**Background**

We are a components maker with our own plant. We want a finished toy that keeps our lines busy and needs only catalogue parts from outside. The product is a musical penguin for home play. It sits in a half eggshell and wears a bee helmet with two antennae, lit at their tips, and a propeller that a child can spin. It plays recorded songs and flaps two soft wings. We plan 100,000 a year.

**Goals**

- The wings sweep at least 30 degrees, at 1.5 to 2.5 strokes a second.
- A child can hold a wing still during a song without harm to the drive.
- The toy stands by itself on a 10 degree slope.
- A button starts the songs, and a switch cuts the supply.
- Factory cost is at most 7 euros without cells.

**Constraints**

- It fits a carton 280 mm high, 260 mm wide and 170 mm deep inside, with the wings in any position.
- Mass is at most 550 g with cells.
- Supply is 4.5 V from three replaceable AA cells (IEC LR6, up to 14.5 mm across and 49.2 to 50.5 mm long).
- The cell compartment opens only with a tool, and its screw stays with its cover, to EN IEC 62115.
- Antennae, feet and propeller withstand a 70 N pull, the tension test of ASTM F963. Nothing else that a child can grip may come off under it.
- A 5.6 mm finger probe cannot reach the moving mechanism or the wires.
- It is for dry indoor use, and assembly needs no hand fitting.

---

Two things set this toy's loads: a small motor that has to move two wings, and a child who pulls at everything that stands out. The wings themselves are light. I allow 8 g each, 45 mm from the pivot, so gravity asks 0.008 × 9.81 × 45 = 3.5 mN m per wing. The 70 N pull is the hard case, because the antennae are long levers.

**One crank for two wings**

Two motors would allow any wing motion, but they double the motor, gears and driver, and the 7 euro aim rules that out. One motor and one crank it is. A yoke between crank and arms would keep the wings level with each other, but it adds a sliding piece and its guides. Instead I let one 3 mm pin run in the slots of both arms. The arms are then identical mouldings. The price is that one wing leads the other by about 62 degrees of crank on average, because the crank lies 20 mm below pivots that stand 33 mm either side of it. I accept that; it looks lively.

From crank to pivot is √(33² + 20²) = 38.6 mm. A crank radius of 11.6 mm gives 2 × asin(11.6 / 38.6) = 35 degrees of sweep. A radius of 9 mm would give only 27.

A size 130 motor turns at about 9,000 rpm on 4.5 V. Three 10:30 spur stages would leave 333 rpm, or 5.6 strokes a second, which is far too quick. A fourth stage of 15:45 makes 81:1 and 111 rpm, or 1.85 strokes a second. Rated torque at the crank is 0.7 × 81 × 0.66 = 37 mN m. Where the pin is nearest a pivot, the wing turns 11.6 / 27 = 0.43 times as fast as the crank, so both wings together ask at most 2 × 0.43 × 3.5 = 3 mN m for gravity. The rest covers friction, plush and speed changes.

The gears are module 0.5 acetal, greased, and the three between motor and output gear run on 2 mm steel pins. Ball bearings would add cost for nothing at these loads. The arms are acetal too, on 3 mm steel pins held between the body halves.

A held wing needs an answer. Sensing the current would need more electronics, and the 1.1 A resettable fuse will not trip on a stalled motor's 0.75 A. So I put a slipping clutch in the output gear. A nylon ring is pressed on the 3 mm square shaft, and the gear rides up its six 30 degree teeth against a spring. Fitted, the spring is squeezed 5.7 mm at 2.4 N/mm, which is 13.7 N. I estimate slip near 85 mN m when greased, twice the rated torque. Dry, it could reach 150, close to the stalled motor's 160 or so. The grease therefore matters.

**Shells that open front and back**

At this volume the shells are injection moulded ABS. I part helmet, head, body and eggshell into front and rear halves. A left and right split would put a seam down the face and need slides for the speaker grille. Split front and back, the screw wells and the 111 grille holes lie along the draw. The seam also passes through ears and antennae, so closing the shells traps their flanges. Walls are 1.8 mm, and 1.6 on the head. The plain walls of these eight shells are roughly 240 g of an estimated 540 g, so 2.5 mm walls would add about 100 g and break the mass limit.

The neck is fixed. Body halves close round the head's flange with 2.3 mm of overlap on the radius, and the lamp leads pass through the middle. A turning head would want a second drive.

The three cells lie flat in the base, above a hooked door with one captive screw. Put behind the back instead, they would raise the centre of mass by about 8 mm and compete with speaker and switch for room. I estimate that centre at 85 mm up. The flat underside reaches about 30 mm from the axis even where the door's recess cuts it, so the toy tips at atan(30 / 85), or about 19 degrees.

The wings need 29 mm shoulder openings, which are wide enough for fingers. A thin wall behind each one, notched for the arm, closes the way to crank and wires. The plush is sewn, stuffed with fibre and tied behind a flange on each arm. Beyond that flange only a short paddle inside is stiff.

**What a child pulls at**

On an antenna, 70 N at the ball's far end acts 61 mm outside the helmet: 4,270 N mm. The stalk is 10 mm across with a bore of about 5.3 there for the lamp's leads, so its section modulus is 90 mm³ and the stress 47 MPa. ABS would yield. Polycarbonate, at about 62 MPa, holds with a factor of 1.3; a 9 mm stalk would see 68 MPa and bend. Head and helmet walls bear the stalk 22 mm apart, and the ball closes round a head at its tip. At the head's wall little bending is left, so the stalk is 9 mm there, and its hole stays clear of the chimney that carries the propeller.

The propeller's cap is small enough to swallow, so a thread holds it. A shoulder screw, driven from inside the post, is both axle and retainer. About 4.7 mm of full thread carries 70 / (π × 2.2 × 4.7) = 2.2 MPa.

Each foot has two screws from inside the eggshell, level with each other, and their bosses stand in pockets. Pulled down at the toe, it pries about 42 mm out, while the screws sit only 6 mm above the ankle's lower edge: 70 × 42 / 6 = 490 N if the pockets give no help. On one screw that would be 16 MPa in the thread and 21 MPa in the plastic under the head, too close to the limit of ABS. Two take 490 / 2 = 245 N each, which is 8 MPa in the thread and 10 MPa under the head.

**Wires and closing up**

The main board stands behind the belly with the play button's switch on it. Its four plugs have 2, 3, 4 and 5 poles, so none fits another's socket. Leads to speaker and power switch are tied to a post in each body half, with a loop between that lets the back lie open. A comb on the battery box keeps the motor leads and the longer cell lead below the arms.

Assembly goes in groups: clutch, motor plate, wings on the crank, gearbox, battery box, back, head with helmet. Button, board, drive, pivot pins, battery box and head are laid in the front body, then the back is plugged in and screwed on. The eggshell with its feet is the last shell to close and hides the body's lower edge. Apart from the propeller's, all 32 tapping screws are the same ST2.2 × 8. The user opens only the battery door; for repair, the helmet opens by itself, and the body once the eggshell is off.

**Against the brief**

- Sweep: met, 35 degrees. Rate: 1.85 strokes a second by calculation at 9,000 rpm; to be tested under load and on weak cells. Below about 3.65 V the motor falls short of the 7,290 rpm that 1.5 strokes need, so the ratio must come down toward 60:1.
- Held wing: to be tested, greased and dry. Weak cells stall the motor below the dry clutch's 150 mN m, and at 60:1 even fresh ones do, so its spring must be softer.
- Slope: about 19 degrees on an estimated centre of mass; to be tested.
- Button and switch: the switch is met, as it cuts everything after the fuse. The button isn't shown: it works a switch on the main board, whose controller and song memory are still to be drawn.
- Carton: met. The balls reach 250 mm, the wings at most 234 across, and from toe to helmet is about 154.
- Mass: estimated at 540 g, of which the cells are 3 × 23 = 69 g. That is only 10 g under the limit; to be weighed.
- Supply and door: the bay takes three AA cells of any permitted size, 14.7 mm apart with 51.1 between the rails, and the door's screw is captive, so both are met in layout. The contacts' force on the shortest cell is to be tested.
- 70 N pull: not met at a blade's tip; the rest is to be tested. The propeller's thread has ample margin for a pull on the cap. Upward at the tip of a polypropylene blade, 70 N would give 70 × 30 / 5.5 = 380 MPa at the root, over ten times what it bears. So the propeller is moulded in soft polyurethane, which folds and springs back. Its hub's 6 mm hole must not stretch over the 13.4 mm cap, though, and the grade that prevents it has to be chosen by a pull test. By calculation the stalk holds even for a grip on the ball's far end, at 70 × 61 / 90 = 47 MPa, and each foot's screws at 245 N. Still to be worked out are the shells round the stalk, with 194 N at the head and 264 N at the helmet, and the 1.8 mm ankle floor that carries the screws' bosses. Cemented and sewn pieces need the test as well.
- Finger probe: I estimate that nothing above 4.4 mm passes the shoulder walls; to be checked with the 5.6 mm probe.
- Cost: not costed; pieces, moulds and labour must be priced before release. One motor, identical arms, plain pins and moulds mostly without slides serve it.
- Hand fitting: none planned. The drive's pressed pieces run to a stop, so no gap between gears depends on the operator.
- Dry indoor use: met; it asks for no seals, and there are none.
- Catalogue parts: motor, speaker and both switches are given by type only, and the propeller's shoulder screw and the door's waisted one by size; catalogue numbers must be found for all, or your plant must make the two screws.

The model that follows has the polyurethane propeller, but no grade for it yet. I hold back its release until that grade is found, gear ratio, clutch spring, main board and cost are settled, and propeller, stalks and feet have passed the 70 N pull.

design.py (build123d, millimetres) builds the pieces and their assembly, and ends with product, the parts list, where each made piece names the folder of its shop programs. Its other words: bodies: what moves as one, the first standing still; joins: how the copies of a body hold; joints: a tree, each at 0 in the pose drawn; stops: copies that meet at the end of a range; loops: pins that close a linkage; couples: gears, screws, belts and cables; cables: drawn only; order: each copy with the way it comes from, and how far; show: about six seconds of the product at work; along: threaded on before the wire is fixed; yearly: how many are made in a year; spec: the ratings, loads, sizes and flows of such a product; turn: leaves its place by turning; drives: what moves each axis; tolerances: datums, sizes and fits that matter, by piece. Part 1 of 3:

FILE: design.py
"""Musical toy penguin with a bee helmet: moulded shells, and one motor that flaps two plush wings through a crank."""

import math
from functools import cache

from build123d import *


REAR, FRONT = -1, 1  # the sign of y on each half; the toy's back faces -y
LEFT, RIGHT = -1, 1  # the sign of x, as seen from behind
SIDES = (LEFT, RIGHT)
BEHIND, BEFORE, ABOVE, BELOW = (0, -1, 0), (0, 1, 0), (0, 0, 1), (0, 0, -1)

# Moulding
WALL, HEAD_WALL, RIB, DRAFT = 1.8, 1.6, 1.1, 0.6
LIP_HIGH, LIP_LAND, LIP_PLAY = 1.5, 0.85, 0.1  # tongue on each front half, rebate in each rear half
PLAY, GLUE, PRESS = 0.2, 0.06, 0.06  # on a diameter: running play, room for cement, interference
SHAFT_PLAY, SHAFT_GRIP, ABS_GRIP = 0.15, 0.04, 0.03  # on a diameter: a steel shaft that runs in a moulded hole; one that is pressed in; one pressed in ABS
CHAMFER = 0.3  # lead-in on pins, shafts and bores
REACH = 80  # past every shell

# Thread-forming screws ST2.2 and their bosses
SCREW_D, SCREW_L = 2.2, 8
PILOT, PILOT_DEEP, SCREW_HOLE, BOSS_D = 1.8, 14, 2.4, 4.6
WELL_D, WELL_WALL, WELL_FLOOR = 4.5, 1.1, 1.8

# Eggshell; outlines are (radius, height), round in plan
EGG = ((31, 0), (40.3, 4), (48.9, 10), (57.4, 20), (61.6, 32), (62.2, 40), (61.2, 48), (58.9, 56), (56, 62))
EGG_MOUTH = 36.6  # radius of the opening round the battery box
EGG_LIP = (22, 41)  # from and to what height the halves interlock
EGG_WAVE = {
    REAR: ((-66, 54.5), (-54.5, 49.1), (-39.5, 58.9), (-18.4, 45.9), (0, 57.4), (18.4, 45.9), (33, 55), (66, 40.8)),
    FRONT: ((-66, 49.3), (-51, 56), (-37, 47), (-19, 58), (0, 45), (17, 56), (28, 50.5), (39, 52.4), (66, 40.8)),
}  # corners of the rim (x, z); on the right it runs under the strap
WAVE_R, WAVE_DRAFT = 9, 1.5
EGG_SCREW = (47.5, 15, 0)  # x, z, and the y at which well and boss meet

# Body
BODY = ((57.8, 26), (59.4, 32), (60, 40), (58.9, 48), (54.3, 60), (50.2, 68), (44, 79), (37.3, 90))
SKIRT_MOUTH = 39.9
SKIRT_OUT = ((SKIRT_MOUTH, 8.2), (43.4, 8.6), (43.4, 19.5), (57.3, 24.7))
SKIRT_IN = ((41.7, 20.8), (41.7, 13.5), (SKIRT_MOUTH, 13.2), (SKIRT_MOUTH, 11.9), (41.7, 11.7), (41.7, 9.9), (SKIRT_MOUTH, 9.7))  # grooved for the battery box
NECK_BORE = 33.3
NECK_LIP = ((NECK_BORE, 90.15), (NECK_BORE, 88.4))  # closes round the head's flange
KEY_W = 1.6  # keys of neck, balls and battery box
BODY_LIP = (29, 58)
BODY_SCREW = (44.5, 60, 9)
SHOULDER_Z, SHOULDER_D, SHOULDER_R = 73.8, 29, 0.8  # opening for each wing, clear of its whole stroke, and its rounded edge
GUARD_CORNER, GUARD_R, GUARD_T, GUARD_DRAFT = (27, 64.5), 5, 1, 0.5  # a wall behind each opening keeps fingers from the linkage and the wires: x and z of its corner
GUARD_NOTCH, GUARD_PLAY = 67, 0.6  # from this height up it is notched for the arm's lever; its room round the arm
POST_AT, POST_END, POST_TIE = (46, 33), 12, 15  # a post in each half, to which the leads of the back are tied: x and z; from the seam to its end and to the tie

# Grille, speaker (36 mm, 8 ohm) and its bar
GRILLE_Z, GRILLE_COUNT = 69, 16
GRILLE = ((14.2, 2.2), (12.7, 2.1), (11.3, 2), (9.7, 1.7), (8.3, 1.4), (7, 1.2), (5.8, 1))  # radius and hole of each staggered ring
GRILLE_GAP = (3, 12)  # the fourth ring lacks its lowest hole
SPEAKER_Y, SEAT_BORE, SEAT_D = -35, 32.4, 35
SPEAKER_D, SPEAKER_H, SPEAKER_RIM, SPEAKER_RIM_H = 36, 5.5, 2.4, 0.7
SPEAKER_TRAY, SPEAKER_FLOOR, SPEAKER_CUP, SPEAKER_VENT, SPEAKER_SHEET = 3, 29, 16, 3, 0.5
SPEAKER_TAG = (1.6, 11.25)
BAR_X, BAR_W, BAR_RIB = 22.5, 9, 2.5
FOAM_D, FOAM_T, FOAM_SQUEEZE = 14, 3, 1  # pad between the bar and the magnet

# Power switch
WINDOW_Z, WINDOW_W, WINDOW_H, WINDOW_R = 37.4, 22.4, 12.2, 2.6
RECESS_Y, RECESS_FLOOR, FRAME = -56.5, 1.5, 0.9
KNOB_D, KNOB_TOP, KNOB_TRAVEL = 7, -60.8, 5
KNOB_FLANGE, KNOB_PLAY = (18, 10, 1), 0.6
SWITCH, SWITCH_LEVER, SWITCH_PITCH, SWITCH_HOLE = (12.7, 6.9, 8), (4, 3, 4), 4.7, 1.6
SWITCH_BOARD, SWITCH_BOSS_X = (38, 16), 15.5
SWITCH_PADS = ((9, -5.7), (5.5, -5.7))  # from the fuse, and back to the main board

# Main board, plugs and play button
BOARD_T, BOARD_R, BOARD_HOLE = 1.6, 1.5, 2.4
MAIN_BOARD, MAIN_R, MAIN_X, MAIN_Y, MAIN_Z = (49, 27), 4, 10.5, 40, 46.5
MAIN_SCREWS, MAIN_RESTS = ((-21, 10), (8, 10)), ((-21, 6), (11, 20))  # on the board: x and y; x and length
POLES = {"motor": 3, "cells": 2, "back": 5, "lamps": 4}  # JST PH; no two are alike
SOCKET_AT, SOCKET_STEP = (17.5, -9.9), 6.6  # one column at the board's free edge, so that each plug is gripped by its ends
SOCKET, SOCKET_PITCH, SOCKET_HOLE, PLUG_TOP = (1.9, 4.5, 6), 2, 0.75, 8  # a socket's length beyond its poles, width and height
TACT_W, TACT_H, TACT_BODY, TACT_PINS, TACT_HOLE, TACT_TRAVEL = 6, 5, 3.5, (6.5, 4.5), 1.1, 0.25
BUTTON_Z, BUTTON_D, BUTTON_FLANGE, BUTTON_FLANGE_T, BUTTON_SEAT, BUTTON_TOP = 55, 11, 14, 1.2, 51.5, 59.5
BUTTON_PLAY = 0.4  # between flange and seat, so that no tolerance holds the switch down

# Strap: lower and upper edge at even steps round the body, from the left shoulder to the right hip
STRAP_FROM, STRAP_STEP = -66, 13
STRAP = ((84.8, 89.9), (82.2, 89.7), (79.5, 87.8), (76.2, 84.6), (72.3, 80.8), (67.9, 76.5), (63, 72.2), (57.6, 67.8), (52.6, 63.6), (48.6, 60), (45.7, 57.3), (43.9, 55.7), (43.3, 55.2))
STRAP_SECTION = ((0.05, 1.3), (0.14, 2.5), (0.27, 1.95), (0.5, 2.1), (0.73, 1.95), (0.86, 2.5), (0.95, 1.3))  # share of the width, height: a bead along each edge
STRAP_GAP = 0.1  # for cement
STRAP_SCREWS, STRAP_BOSS = ((-22, 81.4), (49, 52.4)), 8  # from inside, at shoulder and hip: x and z; length of the bosses
STRAP_PEG = (22.4, 62.7)

# Feet: ovals of a heel and a sole, whose seam is turned outward
FOOT_AT, FOOT_SIZE, FOOT_SPLAY = (37, 63, 21.5), (17.5, 14, 20.5), 25
ANKLE_AT, ANKLE_SIZE, ANKLE_SPAN, ANKLE_DRAFT = (33, 20.5), (8.7, 9.2), (30, 75), 2  # a hollow stub that lies on the eggshell: x and z; half width and height; from and to what y
FOOT_SCREW, FOOT_INNER, FOOT_BOSS = (34, 17, 39.5), (27.8, 17, 43.8), 11  # the outer and the inner screw: x, z, and the y at which the boss ends; length of the bosses

# Beak: (y, share of the full section)
BEAK_Z, BEAK_SIZE, BEAK_SEAT = 119, (13.5, 7.5), 61
BEAK = ((56, 1.04), (63, 1), (69, 0.88), (74, 0.68), (77, 0.48), (78.3, 0.3))

# Head
HEAD = ((30, 90), (37, 90.6), (44, 91.6), (49.3, 93.7), (53.6, 97.2), (57.3, 102.3), (62, 113), (65.5, 134), (62.5, 151), (54, 165), (40, 176), (24, 182), (12, 184))
HEAD_MOUTH, CHIMNEY_BORE = 31.5, 12.2
NECK = ((HEAD_MOUTH, 86.3), (35.6, 86.55), (35.6, 87.85), (NECK_BORE - 0.15, 88.25), (NECK_BORE - 0.15, 91), (HEAD_MOUTH, 91))  # flange that the body traps
NECK_NOTCH = 14  # takes the body's keys in front, and clears the speaker behind
CHIMNEY = ((16.8, 182.2), (16.8, 201.2), (13.6, 201.6), (13.6, 204.5), (CHIMNEY_BORE, 204.7), (CHIMNEY_BORE, 200.1), (15.2, 199.7), (15.2, 182.2))  # carries the propeller base
CHIMNEY_RIB_X, CHIMNEY_RIB = 11, ((16.3, 199), (42, 173.5), (16.3, 173.5))  # gussets: the helmet bears here when an antenna is levered
HEAD_LIP = (104, 178)
HEAD_SCREW = (42, 97, 11)
EYE_X, EYE_Z, EYE_SIZE, EYE_T, PUPIL_D, EYE_PEG = 21, 134, (9, 11), 2.2, 9, (7.5, 2.5)

# Helmet
HELMET = ((66, 98), (69.5, 108), (72.5, 120), (73.8, 135), (72.1, 152), (66.7, 168), (56.1, 184), (42.3, 196), (30.5, 202), (16.5, 206), (10, 207))
HELMET_LIP = (110, 204)
RIM_Z, RIM_TILT, BEAD_SHIFT = 106.2, 3.5, 1.3  # the rim hangs lower behind
BEAD = ((68.9, 3.3), (70.5, 1.3), (69.4, -0.5), (67.7, -0.5))
BAND_LOW, BAND_HIGH, BAND_TILT, BAND_PROUD, BAND_EDGE = (73.5, 141.8), (71.6, 152.3), 5, 0.6, 35
PANEL, PANEL_R, PANEL_DEEP, PANEL_BEVEL = ((46.5, 100), (36.5, 123.4)), 5, 0.7, 1
FACE_Z, FACE_W, FACE_H, FACE_R, FACE_DRAFT, FACE_BEAD = 126, 100, 70, 30, 2, 3  # opening for the face
HELMET_SCREW = (46, 179.5, 16)
HELMET_PEG, PEG_D, PEG_LONG = (65.2, 114), 2.5, 4  # they line up the rim

# Ears: distances run along the ear's axis from the toy's centre line
EAR_Z, EAR_TILT, EAR_D, EAR_FACE, EAR_R = 133.5, 8, 37, 82.8, 5
EAR_FLANGE, EAR_STEM_D, EAR_STEM, EAR_STOP = (40, 67.7, 69.2), 8, 62, 65.6
CENTRE_D, CENTRE_PROUD, CENTRE_SUNK, DIMPLE_D = 24, 2.3, 0.6, 2
CENTRE_PEG = (5, 6)

# Antennae: distances run along the stalk from the toy's centre line
ANTENNA_Z, ANTENNA_LEAN, STALK_D = 153, 39, 10
STALK_ROOT = (9, 43)  # thinner up to here, so that its hole in the head stays clear of the chimney: across, to
STALK_FOOT, STALK_END, STALK_BORE = 31, 93.6, 5.8
STALK_SEAT, STALK_TILT, STALK_FLANGE = 36.4, 26, (13, 1.5, 1.9)  # two flanges straddle the head's wall, at its slant: across, thick, apart
STALK_HEAD, STALK_KEY, LED_SEAT = (12.4, 92.2), 0.6, 92.6  # the ball closes round this head: across, from
LED_D, LED_FLANGE, LED_LEGS = 3, (3.8, 1), (2.5, 4)
BALL_AT, BALL_D, BALL_WALL, COLLAR_D, COLLAR_AT = 105, 30, 1.5, 14, 88.3
BALL_PEG_R, BALL_PEG_D, BALL_BOSS_D = 11.8, 2, 3.9

# Propeller
BASE_D, BASE_EDGE, BASE_TOP = 31, 206.2, 212.8
BASE_FLANGE = (35, 201.7, 203.8)
POST_D, POST_TOP = 10, 229.7
POST_FLANGE, POST_BORE, POST_BEARING = (13, 1.4), 6.4, 4.4
HUB_Z, HUB_D, HUB_H, BLADE_Z = 230, 14, 6, 3.4
CAP_D, CAP_WIDEST, CAP_TOP, CAP_FLAT = 13.4, 0.6, 243, 4
CAP_STEM = 6  # it passes through the propeller and takes the screw
AXLE, AXLE_THREAD, AXLE_HEAD = (3, 9), 6.5, (5.6, 1.8)  # shoulder screw that turns in the post and holds the cap: its shoulder, its ST2.2 thread, its head
BLADE = ((5.7, 3.4, 1.4), (11, 3.9, 1.45), (18, 5.2, 1.65), (25, 6.3, 1.85), (31, 6.1, 1.9), (35, 4.5, 1.6), (37, 2.4, 1.1), (37.5, 1, 0.6))  # radius, half width, half thickness
PROPELLER_POSE = -10

# Wings: (distance from the pivot, half width, height over the seam, depth under it)
WING = ((10, 10.5, 7.6, 8.4), (15, 11.6, 11.4, 9), (20, 12.4, 14.8, 5.8), (25, 13.8, 16.8, 3.3), (32, 16.8, 18.1, 3.6), (41, 20, 18.3, 4.9), (52, 21, 16.6, 5.8), (63, 19.6, 13.5, 5.8), (72, 16, 10.2, 5.1))
WING_TIP, PLUSH, CREASE = 83.5, 1.5, 1.7
WING_DROOP = 3
PIVOT_X, PIVOT_Z, PIVOT_D, PIVOT_L = 33, 81, 3, 36
ARM_T, ARM_HUB, ARM_ROOT, LEVER_W, LEVER_GAP, SLOT_SPARE = 3, (6.4, 12), 9, 10, 0.2, 0.8
PADDLE_TOP, PADDLE_KEEL = ((12.5, 4.4), (20, 9.5), (30, 11.5)), ((12.5, -5), (20, 3.2), (29, 8.2))
PADDLE_W, PADDLE_T = 10, 2.4  # a short T section, which stays 5 clear of the shoulder; the wing beyond it is soft
CUFF_T, CUFF_NECK, CUFF_CORE = 2.2, 8, (7.4, 6, 2.4)  # the cloth is gathered behind a flange, on a neck that is cored: middle, length, height
HEM_FROM, TIE_AT, TIE_BITE = 4.6, 7.6, 0.3  # a cable tie draws the hem shut round that neck
TIE_TURN = 70  # its head lies so far forward of the underside, away from the shoulder's wall
TIE_W, TIE_T, TIE_HEAD = 2.5, 1, (5, 4.7, 3.6)

# Crank and gear train, 81:1, greased
CRANK_Z, CRANK_R, CRANK_POSE = 61, 11.6, 35  # the pin stands this many degrees right of bottom centre
PIN_D, PIN_L, PIN_HEAD, PIN_KNURL = 3, 10.8, (6, 1), 3.6  # the crank's headed pin; it bottoms in a blind hole
PINION_BAND, CRANK_BAND = (-0.045, 0.02), (-0.04, 0.03)  # limits of the bores that grip the motor's shaft and that pin, so that every one is tight
CRANK_Y, CRANK_WEB, CRANK_BOSS, CRANK_JOURNAL, CRANK_FLOOR = 3.6, 3, (7, 8.1), (7, 10.3), 1.2
MODULE, SHIFT, BACKLASH, PRESSURE_ANGLE = 0.5, 0.3, 0.12, 20
PINION_TEETH, WHEEL_TEETH, LAST_PINION_TEETH, OUTPUT_TEETH = 10, 30, 15, 45
TRAIN_WAYS = (-90, -135, 170, -160)  # from each shaft to the next, from the crank to the motor
WHEEL_Y, WHEEL_W, WHEEL_STEP, PINION_W, LAST_PINION_W = 11.6, 2.5, 3.2, 3.5, 4.4
OUTPUT_Y, OUTPUT_W, OUTPUT_WEB, OUTPUT_RIM = 21.8, 3, 1.8, 2.4
MOTOR_PINION_Y, PINION_FLOOR = 11, 1  # its closed end stops on the motor's shaft
GEAR_PIN_Y, GEAR_PIN_D, GEAR_PIN_L = 9.4, 2, 20  # they are pressed to the bottom of blind holes in the case, and the gears run on them
GATE_R, OUTPUT_GATE_R, GATE_WELL, SPRUE_D = 4.8, 6.8, (3.4, 0.5), 2  # the sprue is clipped off in a hollow, below the wheel's face
SQUARE, SHAFT_POINT, SHAFT_COLLAR, SHAFT_JOURNAL = 3, 0.8, (7, 1), (2.5, 3)
CLIP, CLIP_Y, CLIP_GROOVE = (2.3, 6, 0.6), 10.6, 0.65  # DIN 6799 2.3: groove, outside, thickness
# The clutch ring is fast on the square. Overload lifts the output gear off its teeth, against the spring, so that nothing slides on a key.
CLUTCH_D, CLUTCH_T, CLUTCH_SLEEVE = 11, 1.6, (6, 7.5)
CLUTCH_TEETH, CLUTCH_TOOTH, CLUTCH_RAMP = 6, (0.3, 0.6), 30  # a tooth's land and height; its flanks rise at this angle
WASHER = (4.3, 9, 0.8)  # ISO 7089 M4
SPRING_D, SPRING_WIRE, SPRING_COILS, SPRING_FREE = 8, 0.8, 4, 15.5  # 15 N when lifted: greased, the clutch slips near 85 N mm, and dry at 150, still under the stalled motor's 160
MOTOR_D, MOTOR_FLATS, MOTOR_L, MOTOR_CAP, MOTOR_TABS, MOTOR_SHAFT, MOTOR_BOSS = 20.1, 15.1, 25, 5, 3, (2, 9), (6.1, 1.6)  # size 130
MOTOR_RPM, MOTOR_RATED, GEAR_EFFICIENCY, CLUTCH_SLIP = 9000, 0.0007, 0.66, 0.085

# Gearbox
GEARBOX = ((17, 77), (-17, 77), (-42, 42), (-42, 25), (13, 25), (17, 40))
GEARBOX_Y, GEARBOX_FLOOR_Y, GEARBOX_WALL, GEARBOX_R = 8.5, 26.6, 1.6, 4
GEARBOX_SCREWS = ((13.3, 73.3), (-14.6, 73.3), (10.1, 28.7), (-38.3, 28.7))
LUGS, LUG_WAYS, LUG_T = ((0, 81), (18.5, 29.5), (-45.5, 38)), (-90, 165, 0), 2.4
POCKET_L, CLAMP_X, CLAMP_W, CLAMP_T = 16, 10.4, 6.6, 1.8
THRUST_D = 10  # collar round the crank's bearing, which stops the washer

# Battery box for three IEC LR6 (AA) cells, 14.5 across at most and 49.2 to 50.5 long
CELL_D, CELL_L, CELL_PITCH, CELL_Z = 14.3, 50.3, 14.7, 12
BOX_D, BOX_FLOOR, BOX_FLANGE = 79.2, 2.4, (83, 10, 11.6)
BOX_FLARE = (2, 4.3, 6)  # heights at which the dish meets the eggshell, leaves it, and reaches its full width
BAY, BAY_R, BAY_WALL, BAY_ROOF, ROOF_T = (53.9, 44.6), 1.8, 1.8, 19.4, 1.6
RAIL, RAIL_LAP, RAIL_FOOT, RAIL_RELIEF = (0.3, 1.4), 1, 5.4, (0.7, 1)  # rails hold both edges of each contact: back and face from the wall; the wall is relieved behind them, deep and wide
DOOR_Z, DOOR_T, DOOR_LEDGE, DOOR_SCREW_Y, DOOR_EAR, DOOR_TAB = 2.5, 2, 0.8, 28.5, 11, (13, 10, 3.4)  # tabs: x, width, length
INSERT = (3.5, 5.7)  # M2.5
DOOR_SCREW, DOOR_WAIST = (2.5, 8), (1.9, 4.2)  # captive, to EN IEC 62115: a clip rides on its waist, behind the door
DOOR_CLIP, CLIP_POCKET = (1.9, 4.5, 0.5), (5.4, 0.8)  # DIN 6799 1.9
CONTACT_T, CONTACT_W, CONTACT_R, CONTACT_FOOT, TONGUE_W, TONGUE_L, TONGUE_SLIT = 0.25, 12, 0.5, 4.6, 5.4, 8.2, 0.6
TONGUE_ROOT, TONGUE_R, TONGUE_BEND, TONGUE_FREE = 1.5, 2, 11, 7
TAG, TAG_HOLE, TAG_WINDOW = (3, 6), 1.5, 1
TAG_NECK, TAG_R, TAG_FOLD = 1.15, 1, 45  # folded over the roof after fitting
COMB_AT, COMB_PITCH, COMB_GAP, COMB = (1, 11.5), 3.5, 2.2, (5, 3.7)  # on the roof, closed by the gearbox above it, it keeps the wires below the arms: length, height
COMB_SLOTS = ("cells", "motor")

VOLTS, WIRE_D = 4.5, 1
BUNDLE_D, BUNDLE_WAY, BUNDLE_STEP = 5.9, 135, 21  # a post with the leads beside it; the side that they lie on, and the angle between them


# ---- Places worked out from the sizes

def polar(radius, degrees):
    return radius * math.cos(math.radians(degrees)), radius * math.sin(math.radians(degrees))


def tan(degrees):
    return math.tan(math.radians(degrees))


def shaft_places():
    """(x, z) of the crank, the third, second and first gear, and the motor."""
    places = [(0, CRANK_Z)]
    for way, teeth in zip(TRAIN_WAYS, (OUTPUT_TEETH + LAST_PINION_TEETH, *[WHEEL_TEETH + PINION_TEETH] * 3)):
        dx, dz = polar(MODULE * teeth / 2, way)
        places.append((places[-1][0] + dx, places[-1][1] + dz))
    return places


def shaft_turns():
    """How far each of those shafts is turned, so that every tooth stands in a gap."""
    turns = [90 - CRANK_POSE]
    for way, wheel, pinion in zip(TRAIN_WAYS, (OUTPUT_TEETH, *[WHEEL_TEETH] * 3), (LAST_PINION_TEETH, *[PINION_TEETH] * 3)):
        turns.append((180 - way + 180 / pinion - (way + turns[-1]) * wheel / pinion) % 360)
    return turns


KNOB_Y = RECESS_Y + RECESS_FLOOR + KNOB_PLAY / 3
SWITCH_BOARD_Y = RECESS_Y + RECESS_FLOOR + KNOB_FLANGE[2] + KNOB_PLAY + SWITCH[2]
BAR_Y, BUTTON_Y = SPEAKER_Y + SPEAKER_H + FOAM_T - FOAM_SQUEEZE, BUTTON_SEAT - BUTTON_PLAY
TACT_AT = (-MAIN_X, BUTTON_Z - MAIN_Z)
SOCKETS = {name: (SOCKET_AT[0], SOCKET_AT[1] + k * SOCKET_STEP) for k, name in enumerate(POLES)}
CUFF_AT, LED_AT = WING[0][0] + PLUSH, LED_SEAT - LED_FLANGE[1]
PIN_Y, AXLE_Z = -ARM_T - 2 * LEVER_GAP - 0.1, POST_TOP - POST_BEARING - 0.1  # under the heads of the crank's pin and the propeller's screw
GEARBOX_IN, MOTOR_END, CLAMP_Y = GEARBOX_Y + GEARBOX_WALL, GEARBOX_Y - MOTOR_L, GEARBOX_Y - MOTOR_L - PLAY
GEAR_SPANS = {3 - k: (WHEEL_Y + k * WHEEL_STEP, WHEEL_Y + k * WHEEL_STEP + WHEEL_W + width) for k, width in enumerate((PINION_W, PINION_W, LAST_PINION_W))}  # from and to what y, by shaft
WASHER_Y = CLIP_Y + CLIP[2]
SPRING_Y = WASHER_Y + WASHER[2]
SPRING_FITTED = OUTPUT_Y - SPRING_Y
SHAFT_TIP, GROOVE_AT, COLLAR_FROM = CRANK_Y + CRANK_FLOOR - OUTPUT_Y, CLIP_Y - OUTPUT_Y, OUTPUT_WEB + CLUTCH_T  # along the output shaft, from its gear
DOOR_TOP, TAB_SLOT = DOOR_Z + DOOR_T, BAY[1] / 2 + BAY_WALL + 0.4
INSERT_Z = DOOR_TOP + CLIP_POCKET[1]
CONTACT_SPAN = (CONTACT_FOOT - CELL_Z, BAY_ROOF - CELL_Z)
TONGUE_X = CONTACT_SPAN[0] + TONGUE_ROOT
CONTACT_PLACES = {"link": [(RIGHT, -CELL_PITCH / 2), (LEFT, CELL_PITCH / 2)], "end": [(RIGHT, CELL_PITCH), (LEFT, -CELL_PITCH)]}
SHAFTS, TURNS = shaft_places(), shaft_turns()
MOTOR_AT = SHAFTS[-1]
RATIO = OUTPUT_TEETH / LAST_PINION_TEETH * (WHEEL_TEETH / PINION_TEETH) ** 3
CRANK_PIN = (polar(CRANK_R, CRANK_POSE - 90)[0], CRANK_Z + polar(CRANK_R, CRANK_POSE - 90)[1])
LEVER_REACH = math.hypot(PIVOT_X, PIVOT_Z - CRANK_Z)
LEVER_MID = math.degrees(math.atan2(PIVOT_Z - CRANK_Z, PIVOT_X))
LEVER_SWING = math.degrees(math.asin(CRANK_R / LEVER_REACH))
LEVER_POSE = {s: math.degrees(math.atan2(PIVOT_Z - CRANK_PIN[1], PIVOT_X - s * CRANK_PIN[0])) for s in SIDES}
LEVER_BEND = LEVER_POSE[RIGHT] + WING_DROOP  # between an arm's lever and its wing
RIM_PLANE = Plane.XY.offset(RIM_Z).rotated((RIM_TILT, 0, 0))
UP = (Align.CENTER, Align.CENTER, Align.MIN)
DOWN = (Align.CENTER, Align.CENTER, Align.MAX)


def across(y):
    """The sketch plane at that y, with x to the right and z up; its normal points to the rear."""
    return Plane.XZ.offset(-y)


def facing(x, y, z, way=FRONT, turn=0):
    """Places a piece with its z axis pointing to the front or the rear."""
    return Plane((x, y, z), (1, 0, 0), (0, way, 0)).location * Rot(0, 0, turn)


def on_shaft(k, y):
    return facing(SHAFTS[k][0], y, SHAFTS[k][1], FRONT, TURNS[k])


def ear_place(side, along=0):
    return Pos(0, 0, EAR_Z) * Rot(0, side * (90 - EAR_TILT), 0) * Pos(0, 0, along)


def antenna_place(side, along=0):
    return Pos(0, 0, ANTENNA_Z) * Rot(0, side * ANTENNA_LEAN, 0) * Pos(0, 0, along)


def wing_place(side):
    return Pos(side * PIVOT_X, 0, PIVOT_Z) * Rot(0, 0, 90 - 90 * side) * Rot(0, LEVER_BEND - LEVER_POSE[side], 0)


def by_post(side, radius, way=BUNDLE_WAY):
    """A point beside the front or the rear post, under its tie."""
    dx, dz = polar(radius, way)
    return POST_AT[0] + dx, side * POST_TIE, POST_AT[1] + dz


# ---- Outlines of the round shells

@cache
def contour(outline, inset=0, start=0, end=1, count=20):
    """Points along an outline, moved inward by inset."""
    line = Edge.make_spline([Vector(*p) for p in outline])
    spots = [start + (end - start) * k / count for k in range(count + 1)]
    return [((line @ t).X - inset * (line % t).Y, (line @ t).Y + inset * (line % t).X) for t in spots]


def radius_at(outline, z, inset=0):
    points = contour(outline, inset, count=200)
    (r0, z0), (r1, z1) = next((pair for pair in zip(points, points[1:]) if pair[1][1] >= z), points[-2:])
    return r0 + (r1 - r0) * (z - z0) / (z1 - z0)


def depth_at(outline, x, z, inset=0):
    """How far from the seam the shell lies at (x, z)."""
    return math.sqrt(radius_at(outline, z, inset) ** 2 - x**2)


@cache
def region(outline, inset=0):
    """All between an outline and the axis."""
    points = contour(outline, inset)
    with BuildSketch() as inside:
        with BuildLine():
            Spline(*points)
            Polyline(points[-1], (0, points[-1][1]), (0, points[0][1]), points[0])
        make_face()
    return inside.face()


def turned(section, side):
    """The rear or front half of a section's solid of revolution."""
    return Solid.revolve(Plane.XZ * section, 180, Axis((0, 0, 0), (0, 0, side)))


@cache
def skin(outline, side, inset=0):
    return turned(region(outline, inset), side)


def half_shell(section, outline, lip, side):
    """A shell's half, with a tongue on the front one and a rebate in the rear one."""
    with BuildPart() as shell:
        add(turned(section, side))
        with BuildSketch(Plane.XZ) as joint:
            add(region(outline, LIP_LAND + LIP_PLAY * (side == FRONT)))
            if side == FRONT:
                add(section, mode=Mode.INTERSECT)
            with Locations((0, sum(lip) / 2)):
                Rectangle(2 * REACH, lip[1] - lip[0] + 4 * LIP_PLAY * (side == REAR), mode=Mode.INTERSECT)
            mirror(about=Plane.YZ)
        extrude(joint.sketch, LIP_HIGH + 2 * LIP_PLAY * (side == REAR), dir=(0, -1, 0), mode=Mode.ADD if side == FRONT else Mode.SUBTRACT)
    return shell.part


# ---- Features that draw along y

def rod(x, z, y0, y1, d, draft=0):
    """Diameter d at y0, growing by the draft toward y1."""
    plane, length = Plane((x, y0, z), (1, 0, 0), (0, y1 - y0, 0)), abs(y1 - y0)
    if draft:
        return Solid.make_cone(d / 2, d / 2 + length * tan(draft), length, plane)
    return Solid.make_cylinder(d / 2, length, plane)


def bore(x, z, y0, y1, d, draft=0):
    """A hole like that, with a lead-in at y0."""
    return rod(x, z, y0, y1, d, draft) + rod(x, z, y0, y0 + math.copysign(2 * CHAMFER, y1 - y0), d + 2 * CHAMFER, -45)


def pad(x, z, y0, y1, width, height, corner=0, draft=DRAFT, turn=0):
    """A rectangle of that size at y0, growing by the draft toward y1."""
    grow = abs(y1 - y0) * tan(draft)
    with BuildPart() as block:
        with BuildSketch(across(y1)):
            with Locations((x, z)):
                if corner:
                    RectangleRounded(width + 2 * grow, height + 2 * grow, corner + grow, turn)
                else:
                    Rectangle(width + 2 * grow, height + 2 * grow, turn)
        extrude(amount=y1 - y0, taper=draft)
    return block.solid()


def web(x, z, y0, y1, way, length, start=0):
    """A rib that runs from (x, z) in that direction."""
    dx, dz = polar(start + length / 2, way)
    return pad(x + dx, z + dz, y0, y1, length, RIB, turn=way)


def inside(outline, side, features, inset=WALL / 2):
    """Bosses and ribs, ending in the shell's wall; what stands past the seam stays."""
    beyond = rod(0, outline[len(outline) // 2][1], 0, -side * REACH, 4 * REACH)
    room = skin(outline, side, inset) + beyond
    return [solid for feature in features for solid in (feature & room).solids()]


def boss(outline, side, x, z, tip, d=BOSS_D):
    return rod(x, z, tip, side * (depth_at(outline, x, z) + 6), d, DRAFT)


def pilot(outline, side, x, z, tip, d=PILOT, wall=WALL):
    """A boss is cored toward the wall, as far as a pin can stand."""
    deep = min(depth_at(outline, abs(x) + dx, z + dz, 0.8 * wall) for dx, dz in (polar(d / 2, a) for a in range(-90, 91, 30)))
    return bore(x, z, tip, side * min(deep, side * tip + PILOT_DEEP * d / PILOT), d, -DRAFT)


def well(outline, side, x, z, floor, grow=0):
    return rod(x, z, floor, side * (depth_at(outline, x, z) + 12), WELL_D + 2 * grow, DRAFT)


def screw_features(outline, side, screw, tie, wall=WALL):
    """What is added and what is cut for a pair of shell screws: wells in the rear half, bosses in the front half, each tied to the wall."""
    x, z, meet = screw
    added, cut = [], []
    for s in SIDES:
        if side == REAR:
            added.append(rod(s * x, z, meet, REAR * (depth_at(outline, x, z) + 8), WELL_D + 2 * WELL_WALL, DRAFT))
            cut += [well(outline, REAR, s * x, z, meet - WELL_FLOOR), rod(s * x, z, meet, meet - WELL_FLOOR, SCREW_HOLE)]
        else:
            added.append(boss(outline, FRONT, s * x, z, meet))
            cut.append(pilot(outline, FRONT, s * x, z, meet, wall=wall))
        added.append(web(s * x, z, -3 if side == REAR else meet + 2, side * depth_at(outline, x, z), 90 + s * (tie - 90), 12))
    return inside(outline, side, added, wall / 2), cut


def seat_features(outline, x, z, seat, wall=WALL, side=FRONT):
    """The same for a foot, the strap or the beak: a pocket outside for its boss, and a flat inside for the screw's head."""
    head = seat - side * WELL_FLOOR
    added = inside(outline, side, [boss(outline, side, x, z, head, BOSS_D + 2 * PLAY + 2 * WELL_WALL)], wall / 2)
    return added, [well(outline, side, x, z, seat, PLAY + 0.05), rod(x, z, seat, head, SCREW_HOLE)]


def on_axis(place, d, start, end):
    return place * Solid.make_cylinder(d / 2, end - start, Plane.XY.offset(start))


# ---- Eggshell

@cache
def over_wave(side):
    """All that lies above the eggshell's wavy rim."""
    wave = EGG_WAVE[side]
    with BuildPart() as over:
        with BuildSketch(Plane.XZ.shift_origin((0, 0, EGG[-3][1])).rotated((-side * WAVE_DRAFT, 0, 0))):
            with BuildLine(Pos(0, -EGG[-3][1]) * Plane.XY.location):
                FilletPolyline(*wave, radius=WAVE_R)
                Polyline(wave[-1], (wave[-1][0], REACH), (wave[0][0], REACH), wave[0])
            make_face()
        extrude(amount=REACH, both=True)
    return over.part


def egg_half(side):
    with BuildSketch() as section:
        add(region(EGG))
        add(region(EGG, WALL), mode=Mode.SUBTRACT)
        Rectangle(2 * EGG_MOUTH, 3 * REACH, mode=Mode.SUBTRACT)
    added, cut = screw_features(EGG, side, EGG_SCREW, -45)
    with BuildPart() as half:
        add(half_shell(section.face(), EGG, EGG_LIP, side))
        add(over_wave(side), mode=Mode.SUBTRACT)
        add(added)
        add(cut, mode=Mode.SUBTRACT)
    return half.part


def window(y0, y1, grow, draft):
    return pad(0, WINDOW_Z, y0, y1, WINDOW_W + 2 * grow, WINDOW_H + 2 * grow, WINDOW_R + grow, draft)


def make_egg_rear():
    with BuildPart() as egg:
        add(egg_half(REAR))
        add(window(-REACH, RECESS_Y, PLAY / 2, 0), mode=Mode.SUBTRACT)
    return egg.part


def make_egg_front():
    seats = [seat_features(EGG, s * x, z, seat) for s in SIDES for x, z, seat in (FOOT_SCREW, FOOT_INNER)]
    with BuildPart() as egg:
        add(egg_half(FRONT))
        for added, _ in seats:  # neighbours overlap, so all are added before any pocket is cut
            add(added)
        for _, cut in seats:
            add(cut, mode=Mode.SUBTRACT)
    return egg.part


# ---- Body

def shoulders(grow=0):
    return [Solid.make_cylinder(SHOULDER_D / 2 + grow, REACH, Plane((s * (PIVOT_X - 3), 0, SHOULDER_Z), (0, -1, 0), (s, 0, 0))) for s in SIDES]


def shoulder_edge(edge):
    """Whether it lies where a shoulder's opening meets the outside."""
    x, y, z = edge @ 0.5
    return abs(math.hypot(y, z - SHOULDER_Z) - SHOULDER_D / 2) < 0.05 and abs(math.hypot(x, y) - radius_at(BODY, z)) < 0.05


def shoulder_guard(hand, side):
    """The wall from the screw's boss to the pivot's, behind the left or the right opening."""
    (x, z, meet), deep, pivot = BODY_SCREW, BODY[2][0], hand * PIVOT_X
    with BuildPart() as guard:
        with BuildSketch(across(side * (deep + LIP_PLAY))):
            with BuildLine():
                FilletPolyline((hand * x, z), (hand * GUARD_CORNER[0], GUARD_CORNER[1]), (pivot, PIVOT_Z), radius=GUARD_R)
            trace(line_width=GUARD_T + 2 * deep * tan(GUARD_DRAFT))
        extrude(amount=side * deep, taper=GUARD_DRAFT)
        add(rod(pivot, PIVOT_Z, side * (ARM_HUB[1] / 2 + GUARD_PLAY), 0, ARM_ROOT + 2 * GUARD_PLAY, DRAFT), mode=Mode.SUBTRACT)
        if side == FRONT:  # the rear half's well reaches in here
            add(rod(hand * x, z, meet + GUARD_PLAY, 0, WELL_D + 2 * (WELL_WALL + PLAY), DRAFT), mode=Mode.SUBTRACT)
        if side == hand:  # the right lever lies before the seam, the left one behind it
            add(pad(pivot, PIVOT_Z, side * (LEVER_GAP + ARM_T + GUARD_PLAY), 0, PIVOT_X, 2 * (PIVOT_Z - GUARD_NOTCH)), mode=Mode.SUBTRACT)
    return guard.part


def strap_seats(side):
    """x, z, and the y at which each of the strap's bosses ends."""
    return [(x, z, side * (depth_at(BODY, x, z) - STRAP_BOSS)) for x, z in STRAP_SCREWS]


def body_half(side):
    outer, inner = contour(BODY), contour(BODY, WALL, 0.005, 0.98)
    with BuildSketch() as section:
        with BuildLine():
            Polyline(*SKIRT_OUT, outer[0])
            Spline(*outer)
            Polyline(outer[-1], *NECK_LIP, inner[-1])
            Spline(*inner)
            Polyline(inner[0], *SKIRT_IN, SKIRT_OUT[0])
        make_face()
    added, cut = screw_features(BODY, side, BODY_SCREW, -10)
    hub_end, pin_end = side * (ARM_HUB[1] / 2 + PLAY), side * (PIVOT_L / 2 + 2 * PLAY)
    mouth = PIVOT_D + SHAFT_PLAY + 2 * abs(pin_end - hub_end) * tan(DRAFT)
    with BuildPart() as half:
        add(half_shell(section.face(), BODY, BODY_LIP, side))
        add(shoulders(), mode=Mode.SUBTRACT)
        fillet(half.edges().filter_by(shoulder_edge), SHOULDER_R)
        add(added)
        add(inside(BODY, side, [boss(BODY, side, s * PIVOT_X, PIVOT_Z, hub_end, ARM_HUB[0]) for s in SIDES]))  # wing pivots
        add(inside(BODY, side, [shoulder_guard(s, side) for s in SIDES]))
        add(inside(BODY, side, [boss(BODY, side, *POST_AT, side * POST_END)]))
        for at in strap_seats(side):
            seat, pocket = seat_features(BODY, *at, side=side)
            add(seat)
            cut += pocket
        cut += [bore(s * PIVOT_X, PIVOT_Z, hub_end, pin_end, mouth, -DRAFT) for s in SIDES]
        cut += [rod(s * PIVOT_X, PIVOT_Z, pin_end, side * depth_at(BODY, PIVOT_X + 1, PIVOT_Z + 1, 0.8 * WALL), PIVOT_D - 0.8, -DRAFT) for s in SIDES]  # cored beyond the pin
        cut += [pilot(BODY, side, *POST_AT, side * POST_END, SCREW_HOLE), rod(*STRAP_PEG, side * (depth_at(BODY, *STRAP_PEG) - PEG_LONG), side * REACH, PEG_D)]
        add(cut, mode=Mode.SUBTRACT)
    return half.part


def grille_holes():
    """x, z and diameter of each hole."""
    for ring, (radius, d) in enumerate(GRILLE):
        for k in range(GRILLE_COUNT):
            x, z = polar(radius, (k + (ring + 1) % 2 / 2) * 360 / GRILLE_COUNT)
            if (ring, k) != GRILLE_GAP:
                yield x, GRILLE_Z + z, d


def make_body_rear():
    bosses = [(s * BAR_X, GRILLE_Z, BAR_Y) for s in SIDES] + [(s * SWITCH_BOSS_X, WINDOW_Z, SWITCH_BOARD_Y) for s in SIDES]
    back = -BODY[2][0]
    with BuildPart() as seat:  # ring that the speaker lies on, and four ribs that centre it
        add(rod(0, GRILLE_Z, SPEAKER_Y, back, SEAT_D, DRAFT))
        add([web(0, GRILLE_Z, SPEAKER_Y, back, way, 3, SEAT_D / 2 - 0.5) for way in range(45, 360, 90)])
        add([web(0, GRILLE_Z, SPEAKER_Y + 2.5, back, way, 2, SPEAKER_D / 2 + PLAY) for way in range(45, 360, 90)])
        add(rod(0, GRILLE_Z, SPEAKER_Y, back, SEAT_BORE, -DRAFT), mode=Mode.SUBTRACT)
    with BuildPart() as body:
        add(body_half(REAR))
        add(inside(BODY, REAR, [seat.part, window(RECESS_Y + RECESS_FLOOR, back - 2, 0.5, 1), *(boss(BODY, REAR, *at) for at in bosses)]))
        add(window(RECESS_Y - 0.5, back - 4, 0, 0) & skin(EGG, REAR, 0.2))  # frame that keys the eggshell's window
        add(window(RECESS_Y, back - 4, -FRAME - 0.2, 2), mode=Mode.SUBTRACT)
        with BuildSketch(across(RECESS_Y)):
            with Locations((0, WINDOW_Z)):
                SlotCenterToCenter(KNOB_TRAVEL + KNOB_PLAY, KNOB_D + KNOB_PLAY)
        extrude(amount=-RECESS_FLOOR, mode=Mode.SUBTRACT)
        add([*(pilot(BODY, REAR, *at) for at in bosses), *(rod(x, z, 4 - depth_at(BODY, x, z), -REACH, d) for x, z, d in grille_holes())], mode=Mode.SUBTRACT)
    return body.part


def make_body_front():
    lug_y, belly = GEARBOX_FLOOR_Y + LUG_T, BODY[2][0]
    bosses = [(x, z, lug_y) for x, z in LUGS] + [(MAIN_X + x, MAIN_Z + z, MAIN_Y) for x, z in MAIN_SCREWS]
    with BuildPart() as body:
        add(body_half(FRONT))
        add(inside(BODY, FRONT, [
            *(boss(BODY, FRONT, *at) for at in bosses),
            boss(BODY, FRONT, 0, BUTTON_Z, BUTTON_SEAT, BUTTON_FLANGE),  # guide of the button
            web(*LUGS[1], lug_y + 2, belly, 0, 16, -8),  # stays the longest boss
            *(web(MAIN_X + x, MAIN_Z - MAIN_BOARD[1] / 2 - 0.5, MAIN_Y, belly, 90, long) for x, long in MAIN_RESTS),  # rests under the board
            *(pad(s * (NECK_NOTCH - KEY_W - PLAY) / 2, NECK[2][1], NECK_BORE, NECK_BORE + 6, KEY_W, 2.6) for s in SIDES),  # keys for the head
        ]))
        add(pad(0, sum(BOX_FLANGE[1:]) / 2, SKIRT_MOUTH + 0.1, SKIRT_OUT[1][0] - 0.8, KEY_W, 3, draft=0))  # key for the battery box
        add([*(pilot(BODY, FRONT, *at) for at in bosses), rod(0, BUTTON_Z, BUTTON_SEAT, REACH, BUTTON_D + 1.5 * PLAY, DRAFT)], mode=Mode.SUBTRACT)
    return body.part


# ---- Strap

def strap_half(side):
    sections = []
    for k, (low, high) in enumerate(STRAP):
        x, y = polar(1, side * (90 - STRAP_FROM - k * STRAP_STEP))

        def spot(share, height):
            z = low + share * (high - low)
            r = radius_at(BODY, z) + height
            return r * x, r * y, z

        with BuildLine() as section:
            Spline(spot(0, STRAP_GAP), *(spot(*p) for p in STRAP_SECTION), spot(1, STRAP_GAP))
            Spline(spot(1, STRAP_GAP), spot(0.5, STRAP_GAP), spot(0, STRAP_GAP))
        sections.append(Face(section.wire()))
    with BuildPart() as strap:
        loft(sections)
        peg = rod(*STRAP_PEG, side * (depth_at(BODY, *STRAP_PEG) - PEG_LONG), side * REACH, PEG_D - SHAFT_PLAY)
        add([post & skin(BODY, side, -0.8) for post in (peg, *(boss(BODY, side, *at) for at in strap_seats(side)))])
        add([pilot(BODY, side, *at, wall=-0.6) for at in strap_seats(side)], mode=Mode.SUBTRACT)
    return strap.part


def make_strap_rear():
    x, z, meet = BODY_SCREW
    with BuildPart() as strap:
        add(strap_half(REAR))
        add(well(BODY, REAR, x, z, meet - WELL_FLOOR), mode=Mode.SUBTRACT)  # notch over the screw well
    return strap.part


def make_strap_front():
    with BuildPart() as strap:
        add(strap_half(FRONT))
    return strap.part


# ---- Feet and face

def foot_plane():
    return Plane.XZ.reverse().rotated((0, 0, -FOOT_SPLAY))


def foot_oval(inset=0):
    wide, deep, high = (half - inset for half in FOOT_SIZE)
    return Solid.make_sphere(1, Plane.XZ).transform_geometry(Matrix([[wide, 0, 0, 0], [-wide * tan(FOOT_SPLAY), deep, 0, 0], [0, 0, high, 0]]))


def foot_rim(inset):
    with BuildSketch(foot_plane()) as rim:
        Ellipse((FOOT_SIZE[0] - inset) / polar(1, FOOT_SPLAY)[0], FOOT_SIZE[2] - inset)
    return rim.sketch


def ankle(inset=0):
    """The stub from a right heel to the eggshell."""
    (x, y, z), near = FOOT_AT, ANKLE_SPAN[0]
    with BuildPart() as stub:
        for end in ANKLE_SPAN:
            with BuildSketch(across(end - y)):
                with Locations((ANKLE_AT[0] - x, ANKLE_AT[1] - z)):
                    Ellipse(*(half - inset + (end - near) * tan(ANKLE_DRAFT) for half in ANKLE_SIZE))
        loft()
    return stub.part


def behind_heel(inset):
    """The eggshell, in a right foot's coordinates."""
    return Pos(*FOOT_AT).inverse() * skin(EGG, FRONT, inset)


def make_foot_right():
    x, y, z = FOOT_AT
    bosses = [(at[0] - x, at[1] - z, at[2] - y) for at in (FOOT_SCREW, FOOT_INNER)]
    with BuildPart() as room:
        add([foot_oval(WALL), ankle(WALL)])
        add(behind_heel(-WALL), mode=Mode.SUBTRACT)
    with BuildPart() as heel:
        add([foot_oval(), ankle()])
        add(behind_heel(-0.03), mode=Mode.SUBTRACT)  # the ankle's floor has the eggshell's curve
        add(room.part, mode=Mode.SUBTRACT)
        add([rod(*at, at[2] + FOOT_BOSS, BOSS_D, DRAFT) for at in bosses])
        split(bisect_by=foot_plane(), keep=Keep.BOTTOM)
        extrude(foot_rim(LIP_LAND), LIP_HIGH + PLAY, dir=BEHIND, mode=Mode.SUBTRACT)
        add([bore(*at, at[2] + FOOT_BOSS - WALL, PILOT, -DRAFT) for at in bosses], mode=Mode.SUBTRACT)
    return heel.part


def make_foot_left():
    with BuildPart() as heel:
        add(make_foot_right())
        mirror(about=Plane.YZ, mode=Mode.REPLACE)
    return heel.part


def make_foot_sole():  # turned over, it fits the other foot
    with BuildPart() as sole:
        add(foot_oval())
        add(foot_oval(WALL + PLAY / 2), mode=Mode.SUBTRACT)
        split(bisect_by=foot_plane())
        extrude(foot_rim(LIP_LAND + GLUE / 2) - foot_rim(WALL), LIP_HIGH, dir=BEHIND)
    return sole.part


def beak_cone(wall=0):
    """The beak's outside, or with wall its inside."""
    with BuildPart() as cone:
        for k, (y, share) in enumerate(BEAK):
            (y0, s0), (y1, s1) = BEAK[max(k - 1, 0)], BEAK[min(k + 1, len(BEAK) - 1)]
            slope = math.atan2((s0 - s1) * sum(BEAK_SIZE) / 2, y1 - y0)
            with BuildSketch(across(y - wall * math.sin(slope))):
                with Locations((0, BEAK_Z)):
                    Ellipse(*(half * share - wall * math.cos(slope) for half in BEAK_SIZE))
        loft()
    return cone.part


def make_beak():
    with BuildPart() as beak:
        add(beak_cone())
        add([beak_cone(HEAD_WALL), skin(HEAD, FRONT, -0.05)], mode=Mode.SUBTRACT)
        add(rod(0, BEAK_Z, BEAK_SEAT, BEAK[-1][0] - HEAD_WALL / 2, BOSS_D, DRAFT))
        add(bore(0, BEAK_Z, BEAK_SEAT, BEAK_SEAT + PILOT_DEEP, PILOT, -DRAFT), mode=Mode.SUBTRACT)
    return beak.part

def make_eye():  # a ring round the pupil, symmetric so that one mould serves both sides
    r = radius_at(HEAD, EYE_Z) + 0.05
    y = math.sqrt(r**2 - EYE_X**2)
    with BuildPart() as eye:
        Sphere(r + EYE_T)
        Sphere(r, mode=Mode.SUBTRACT)
        with BuildSketch(across(0)):
            with Locations((EYE_X, 0)):
                Ellipse(*EYE_SIZE)
            with Locations((EYE_X - 1.5, 0)):
                Circle(PUPIL_D / 2, mode=Mode.SUBTRACT)
        extrude(amount=-REACH, mode=Mode.INTERSECT)
        add([rod(EYE_X, s * EYE_PEG[0], y - 4, y + 0.7, EYE_PEG[1] - GLUE) for s in SIDES])
    return eye.part


# ---- Head

def stalk_hole(side, d=STALK_D):
    return on_axis(antenna_place(side), d + PLAY, STALK_FOOT - 3, COLLAR_AT)


def head_holes():
    """On the seam: for the ears' stems and the stalks."""
    return [hole for s in SIDES for hole in (on_axis(ear_place(s), EAR_STEM_D + PLAY, 55, REACH), stalk_hole(s, STALK_ROOT[0]))]


def chimney_ribs(side):
    (_, top), (reach, low), _ = CHIMNEY_RIB
    with BuildSketch() as gusset:
        Polygon(*CHIMNEY_RIB, align=None)
        add(region(HEAD, HEAD_WALL / 2), mode=Mode.SUBTRACT)
    cone = turned(gusset.face(), side)
    return [pad(s * CHIMNEY_RIB_X, (top + low) / 2, side * reach, 0, RIB, top - low) & cone for s in SIDES]


def head_half(side):
    with BuildSketch() as section:
        add(region(HEAD))
        add(region(HEAD, HEAD_WALL), mode=Mode.SUBTRACT)
        with Locations((0, HEAD[0][1])):
            Rectangle(2 * HEAD_MOUTH, 20, mode=Mode.SUBTRACT)
        with Locations((0, HEAD[-1][1])):
            Rectangle(2 * CHIMNEY[-1][0], 20, mode=Mode.SUBTRACT)
        Polygon(*CHIMNEY, align=None)
        Polygon(*NECK, align=None)
    added, cut = screw_features(HEAD, side, HEAD_SCREW, -75, HEAD_WALL)
    cut.append(pad(0, NECK[1][1], side * (NECK_BORE - 0.3), side * (NECK_BORE + 4), NECK_NOTCH, 4))
    with BuildPart() as half:
        add(half_shell(section.face(), HEAD, HEAD_LIP, side))
        add(added + chimney_ribs(side))
        add(cut + head_holes(), mode=Mode.SUBTRACT)
    return half.part


def make_head_rear():
    with BuildPart() as head:
        add(head_half(REAR))
    return head.part


def make_head_front():
    added, cut = seat_features(HEAD, 0, BEAK_Z, BEAK_SEAT, HEAD_WALL)
    with BuildPart() as head:
        add(head_half(FRONT))
        add(added)
        add(cut + [rod(s * EYE_X, EYE_Z + t * EYE_PEG[0], 50, REACH, EYE_PEG[1]) for s in SIDES for t in SIDES], mode=Mode.SUBTRACT)
    return head.part


# ---- Helmet

def helmet_holes():
    """On the seam: for the ears, the stalks and the propeller base."""
    holes = [on_axis(Location(), BASE_D + PLAY, BASE_FLANGE[1] - 2, BASE_TOP)]
    for s in SIDES:
        holes += [on_axis(ear_place(s), EAR_D + PLAY, EAR_STOP, EAR_FACE), stalk_hole(s)]
    return holes


def under_rim():
    return RIM_PLANE.location * Solid.make_box(4 * REACH, 4 * REACH, REACH, Plane((-2 * REACH, -2 * REACH, -REACH)))


def rim_bead(side):
    with BuildPart() as bead:
        with BuildSketch(Plane.XZ):
            with BuildLine():
                ThreePointArc(*BEAD[:3])
                Polyline(BEAD[2], BEAD[3], BEAD[0])
            make_face()
        revolve(axis=Axis.Z)
    placed = RIM_PLANE.location * Pos(0, BEAD_SHIFT) * Rot(0, 0, -90 * side) * bead.solid()
    return placed & rod(0, RIM_Z, 0, side * REACH, 2 * REACH)


def helmet_half(side):
    with BuildSketch() as section:
        add(region(HELMET))
        add(region(HELMET, WALL), mode=Mode.SUBTRACT)
        with Locations((0, HELMET[-1][1])):
            Rectangle(BASE_D - 4, 20, mode=Mode.SUBTRACT)
        with Locations((0, HELMET[0][1])):
            Rectangle(2 * REACH, 4, mode=Mode.SUBTRACT)
    added, cut = screw_features(HELMET, side, HELMET_SCREW, 40)
    x, z = HELMET_PEG
    ribs = [web(s * x, z, side * 2, side * 30, 90 - 90 * s, 8) for s in SIDES]
    if side == REAR:
        ribs += [boss(HELMET, REAR, s * x, z, 0) for s in SIDES]
        cut += [pilot(HELMET, REAR, s * x, z, 0, PEG_D) for s in SIDES]
    else:
        ribs += [boss(HELMET, FRONT, s * x, z, 0, PEG_D + 0.8) for s in SIDES] + [rod(s * x, z, 0, -PEG_LONG, PEG_D - SHAFT_PLAY, -DRAFT) for s in SIDES]
    with BuildPart() as half:
        add(half_shell(section.face(), HELMET, HELMET_LIP, side))
        add(added + inside(HELMET, side, ribs))
        add(cut, mode=Mode.SUBTRACT)
    return half.part


def helmet_band():
    """The raised band from ear to ear: wider behind, with bevelled edges."""
    slope, high = 1 / tan(BAND_EDGE), 25
    (r0, z0), (r1, z1) = BAND_LOW, BAND_HIGH
    with BuildPart() as band:
        add(skin(HELMET, REAR, -BAND_PROUD))
        add(skin(HELMET, REAR, WALL / 2), mode=Mode.SUBTRACT)
        with Locations(Pos(0, 0, z0 - 2) * Rot(0, 0, 90)):
            Cone(r0 - 2 * slope, r0 + high * slope, high + 2, align=UP, mode=Mode.INTERSECT)
        with Locations(Pos(0, 0, z1) * Rot(-BAND_TILT, 0, 0) * Pos(0, 0, -high) * Rot(0, 0, 90)):
            Cone(r1 + high * slope, r1 - 4 * slope, high + 4, align=UP, mode=Mode.INTERSECT)
    return band.part


def panel_edge(steps, y=None):
    """The field's edge, so many bevels further in and deeper, or flat at y."""
    (x0, z0), (x1, z1) = PANEL
    inset = steps * PANEL_BEVEL
    with BuildLine() as outline:
        FilletPolyline((inset - x0, z0), (inset - x1, z1 - inset), (x1 - inset, z1 - inset), (x0 - inset, z0), radius=PANEL_R - inset)
    spots = [outline.wire() @ (k / 60) for k in range(61)]
    edge = Edge.make_spline([(p.X, y or -depth_at(HELMET, p.X, p.Y, steps * PANEL_DEEP), p.Y) for p in spots], parameters=list(range(61)))
    return Wire([edge, Edge.make_line(edge @ 1, edge @ 0)])


def helmet_panel():
    """The shallow field above the rim, with a bevelled edge."""
    cutter = Solid.make_loft([panel_edge(-1, -REACH), panel_edge(-1), panel_edge(2), panel_edge(2, -REACH / 2)], ruled=True)
    return cutter - skin(HELMET, REAR, PANEL_DEEP)


def make_helmet_rear():
    with BuildPart() as helmet:
        add(helmet_half(REAR))
        add(helmet_panel(), mode=Mode.SUBTRACT)
        add([helmet_band(), rim_bead(REAR)])
        add([under_rim(), *helmet_holes()], mode=Mode.SUBTRACT)
    return helmet.part


def face_opening(grow=0, draft=FACE_DRAFT):
    return pad(0, FACE_Z, 10, REACH, FACE_W + 2 * grow, FACE_H + 2 * grow, FACE_R + grow, draft)


def make_helmet_front():
    with BuildPart() as helmet:
        add(helmet_half(FRONT))
        add(rim_bead(FRONT))
        add((face_opening(FACE_BEAD + 2, 0) & skin(HELMET, FRONT, -1)) - skin(HELMET, FRONT, WALL / 2))  # bead round the face
        add((face_opening(HEAD_WALL) & skin(HELMET, FRONT, WALL / 3)) - skin(HEAD, FRONT, -0.6))  # brim that reaches in to the head
        add(face_opening(), mode=Mode.SUBTRACT)
        add([under_rim(), *helmet_holes()], mode=Mode.SUBTRACT)
    return helmet.part


# ---- Ears, antennae and propeller

def axial(origin=0):
    """The sketch plane of a turned section: x is the radius, and y = origin lies at z = 0."""
    return Plane((0, 0, -origin), (1, 0, 0), (0, -1, 0))


def corner(sketch, r, z):
    return sketch.vertices().sort_by_distance((r, z))[0]


def make_ear_cap():
    r, stem, peg = EAR_D / 2, EAR_STEM_D / 2, CENTRE_PEG[0] / 2
    flange, back, front = EAR_FLANGE
    floor, under = EAR_FACE - CENTRE_SUNK, EAR_FACE - CENTRE_SUNK - HEAD_WALL
    with BuildPart() as cap:
        with BuildSketch(axial(EAR_FACE)) as section:
            Polygon((flange / 2, back), (flange / 2, front), (r, front), (r - 0.25, EAR_FACE), (CENTRE_D / 2 + 0.1, EAR_FACE), (CENTRE_D / 2 + 0.1, floor),
                    (peg, floor), (peg, floor - 3), (peg + 0.2, EAR_STEM), (stem - 0.05, EAR_STEM), (stem + 0.15, under), (r - WALL - 0.2, under), (r - WALL, back), align=None)
            fillet(corner(section, r, EAR_FACE), EAR_R)
            fillet(corner(section, r - WALL, under), EAR_R - WALL)
        revolve(axis=Axis.Z)
        with BuildSketch(Plane.XY.offset(under - EAR_FACE)):  # ribs that stand on the head
            with PolarLocations(stem + 0.9, 4):
                Rectangle(3.4, RIB + 0.2)
        extrude(amount=EAR_STOP - under, taper=DRAFT)
    return cap.part


def make_ear_centre():
    r, peg, long = CENTRE_D / 2, (CENTRE_PEG[0] - GLUE) / 2, CENTRE_PEG[1]
    top = CENTRE_SUNK + CENTRE_PROUD
    with BuildPart() as centre:
        with BuildSketch(axial()) as section:
            with BuildLine():
                Polyline((0, top), (0, 0.6), (peg - 1.1, 0.6), (peg - 1, -long), (peg - 0.3, -long), (peg, 0.5 - long), (peg, 0), (r, 0), (r - 0.1, top - 0.8))
                TangentArc((0, top), (r - 0.1, top - 0.8), tangent=(1, 0))
            make_face()
            fillet(corner(section, r, top), 1.3)
        revolve(axis=Axis.Z)
        with Locations((0, 0, top + DIMPLE_D / 4)):
            Sphere(DIMPLE_D * 0.56, mode=Mode.SUBTRACT)
    return centre.part


def stalk_bore():
    """Radius and height of the way for the lamp, which is pushed up with its leads on until its flange stops."""
    r, tip = STALK_BORE / 2, LED_D / 2 + 0.05
    return [(r, STALK_FOOT), (r - (LED_SEAT - STALK_FOOT) * tan(0.5), LED_SEAT), (tip, LED_SEAT), (tip, STALK_END)]


def make_stalk():  # it is borne by the head's wall and the helmet's, 22 apart, and keeps its full section into the ball
    r, (head, under), (flange, thick, apart), (root, step) = STALK_D / 2, STALK_HEAD, STALK_FLANGE, STALK_ROOT
    with BuildPart() as flanges:
        with BuildSketch(axial()):
            with GridLocations(0, apart + thick, 1, 2):
                Polygon((0, -thick / 2 - 0.05), (flange / 2, 0.05 - thick / 2), (flange / 2, thick / 2 - 0.05), (0, thick / 2 + 0.05), align=None)
        revolve(axis=Axis.Z)
    with BuildPart() as stalk:
        with BuildSketch(axial(STALK_FOOT)):
            Polygon((0, STALK_FOOT), (root / 2, STALK_FOOT), (root / 2, step), (r, step + r - root / 2), (r, under - CHAMFER), (r + CHAMFER, under), (head / 2, under + 0.05), (head / 2, STALK_END - 0.05), (r, STALK_END), (0, STALK_END), align=None)
        revolve(axis=Axis.Z)
        add(Pos(0, 0, STALK_SEAT - STALK_FOOT) * Rot(0, -STALK_TILT, 0) * flanges.part)
        with Locations((0, 0, COLLAR_AT - STALK_FOOT)):  # keys in the ball's collar
            Box(KEY_W, STALK_D + 2 * STALK_KEY, LED_SEAT - COLLAR_AT, align=UP)
        with BuildSketch(axial(STALK_FOOT)):
            Polygon((0, STALK_FOOT), *stalk_bore(), (0, STALK_END), align=None)
        revolve(axis=Axis.Z, mode=Mode.SUBTRACT)
    return stalk.part
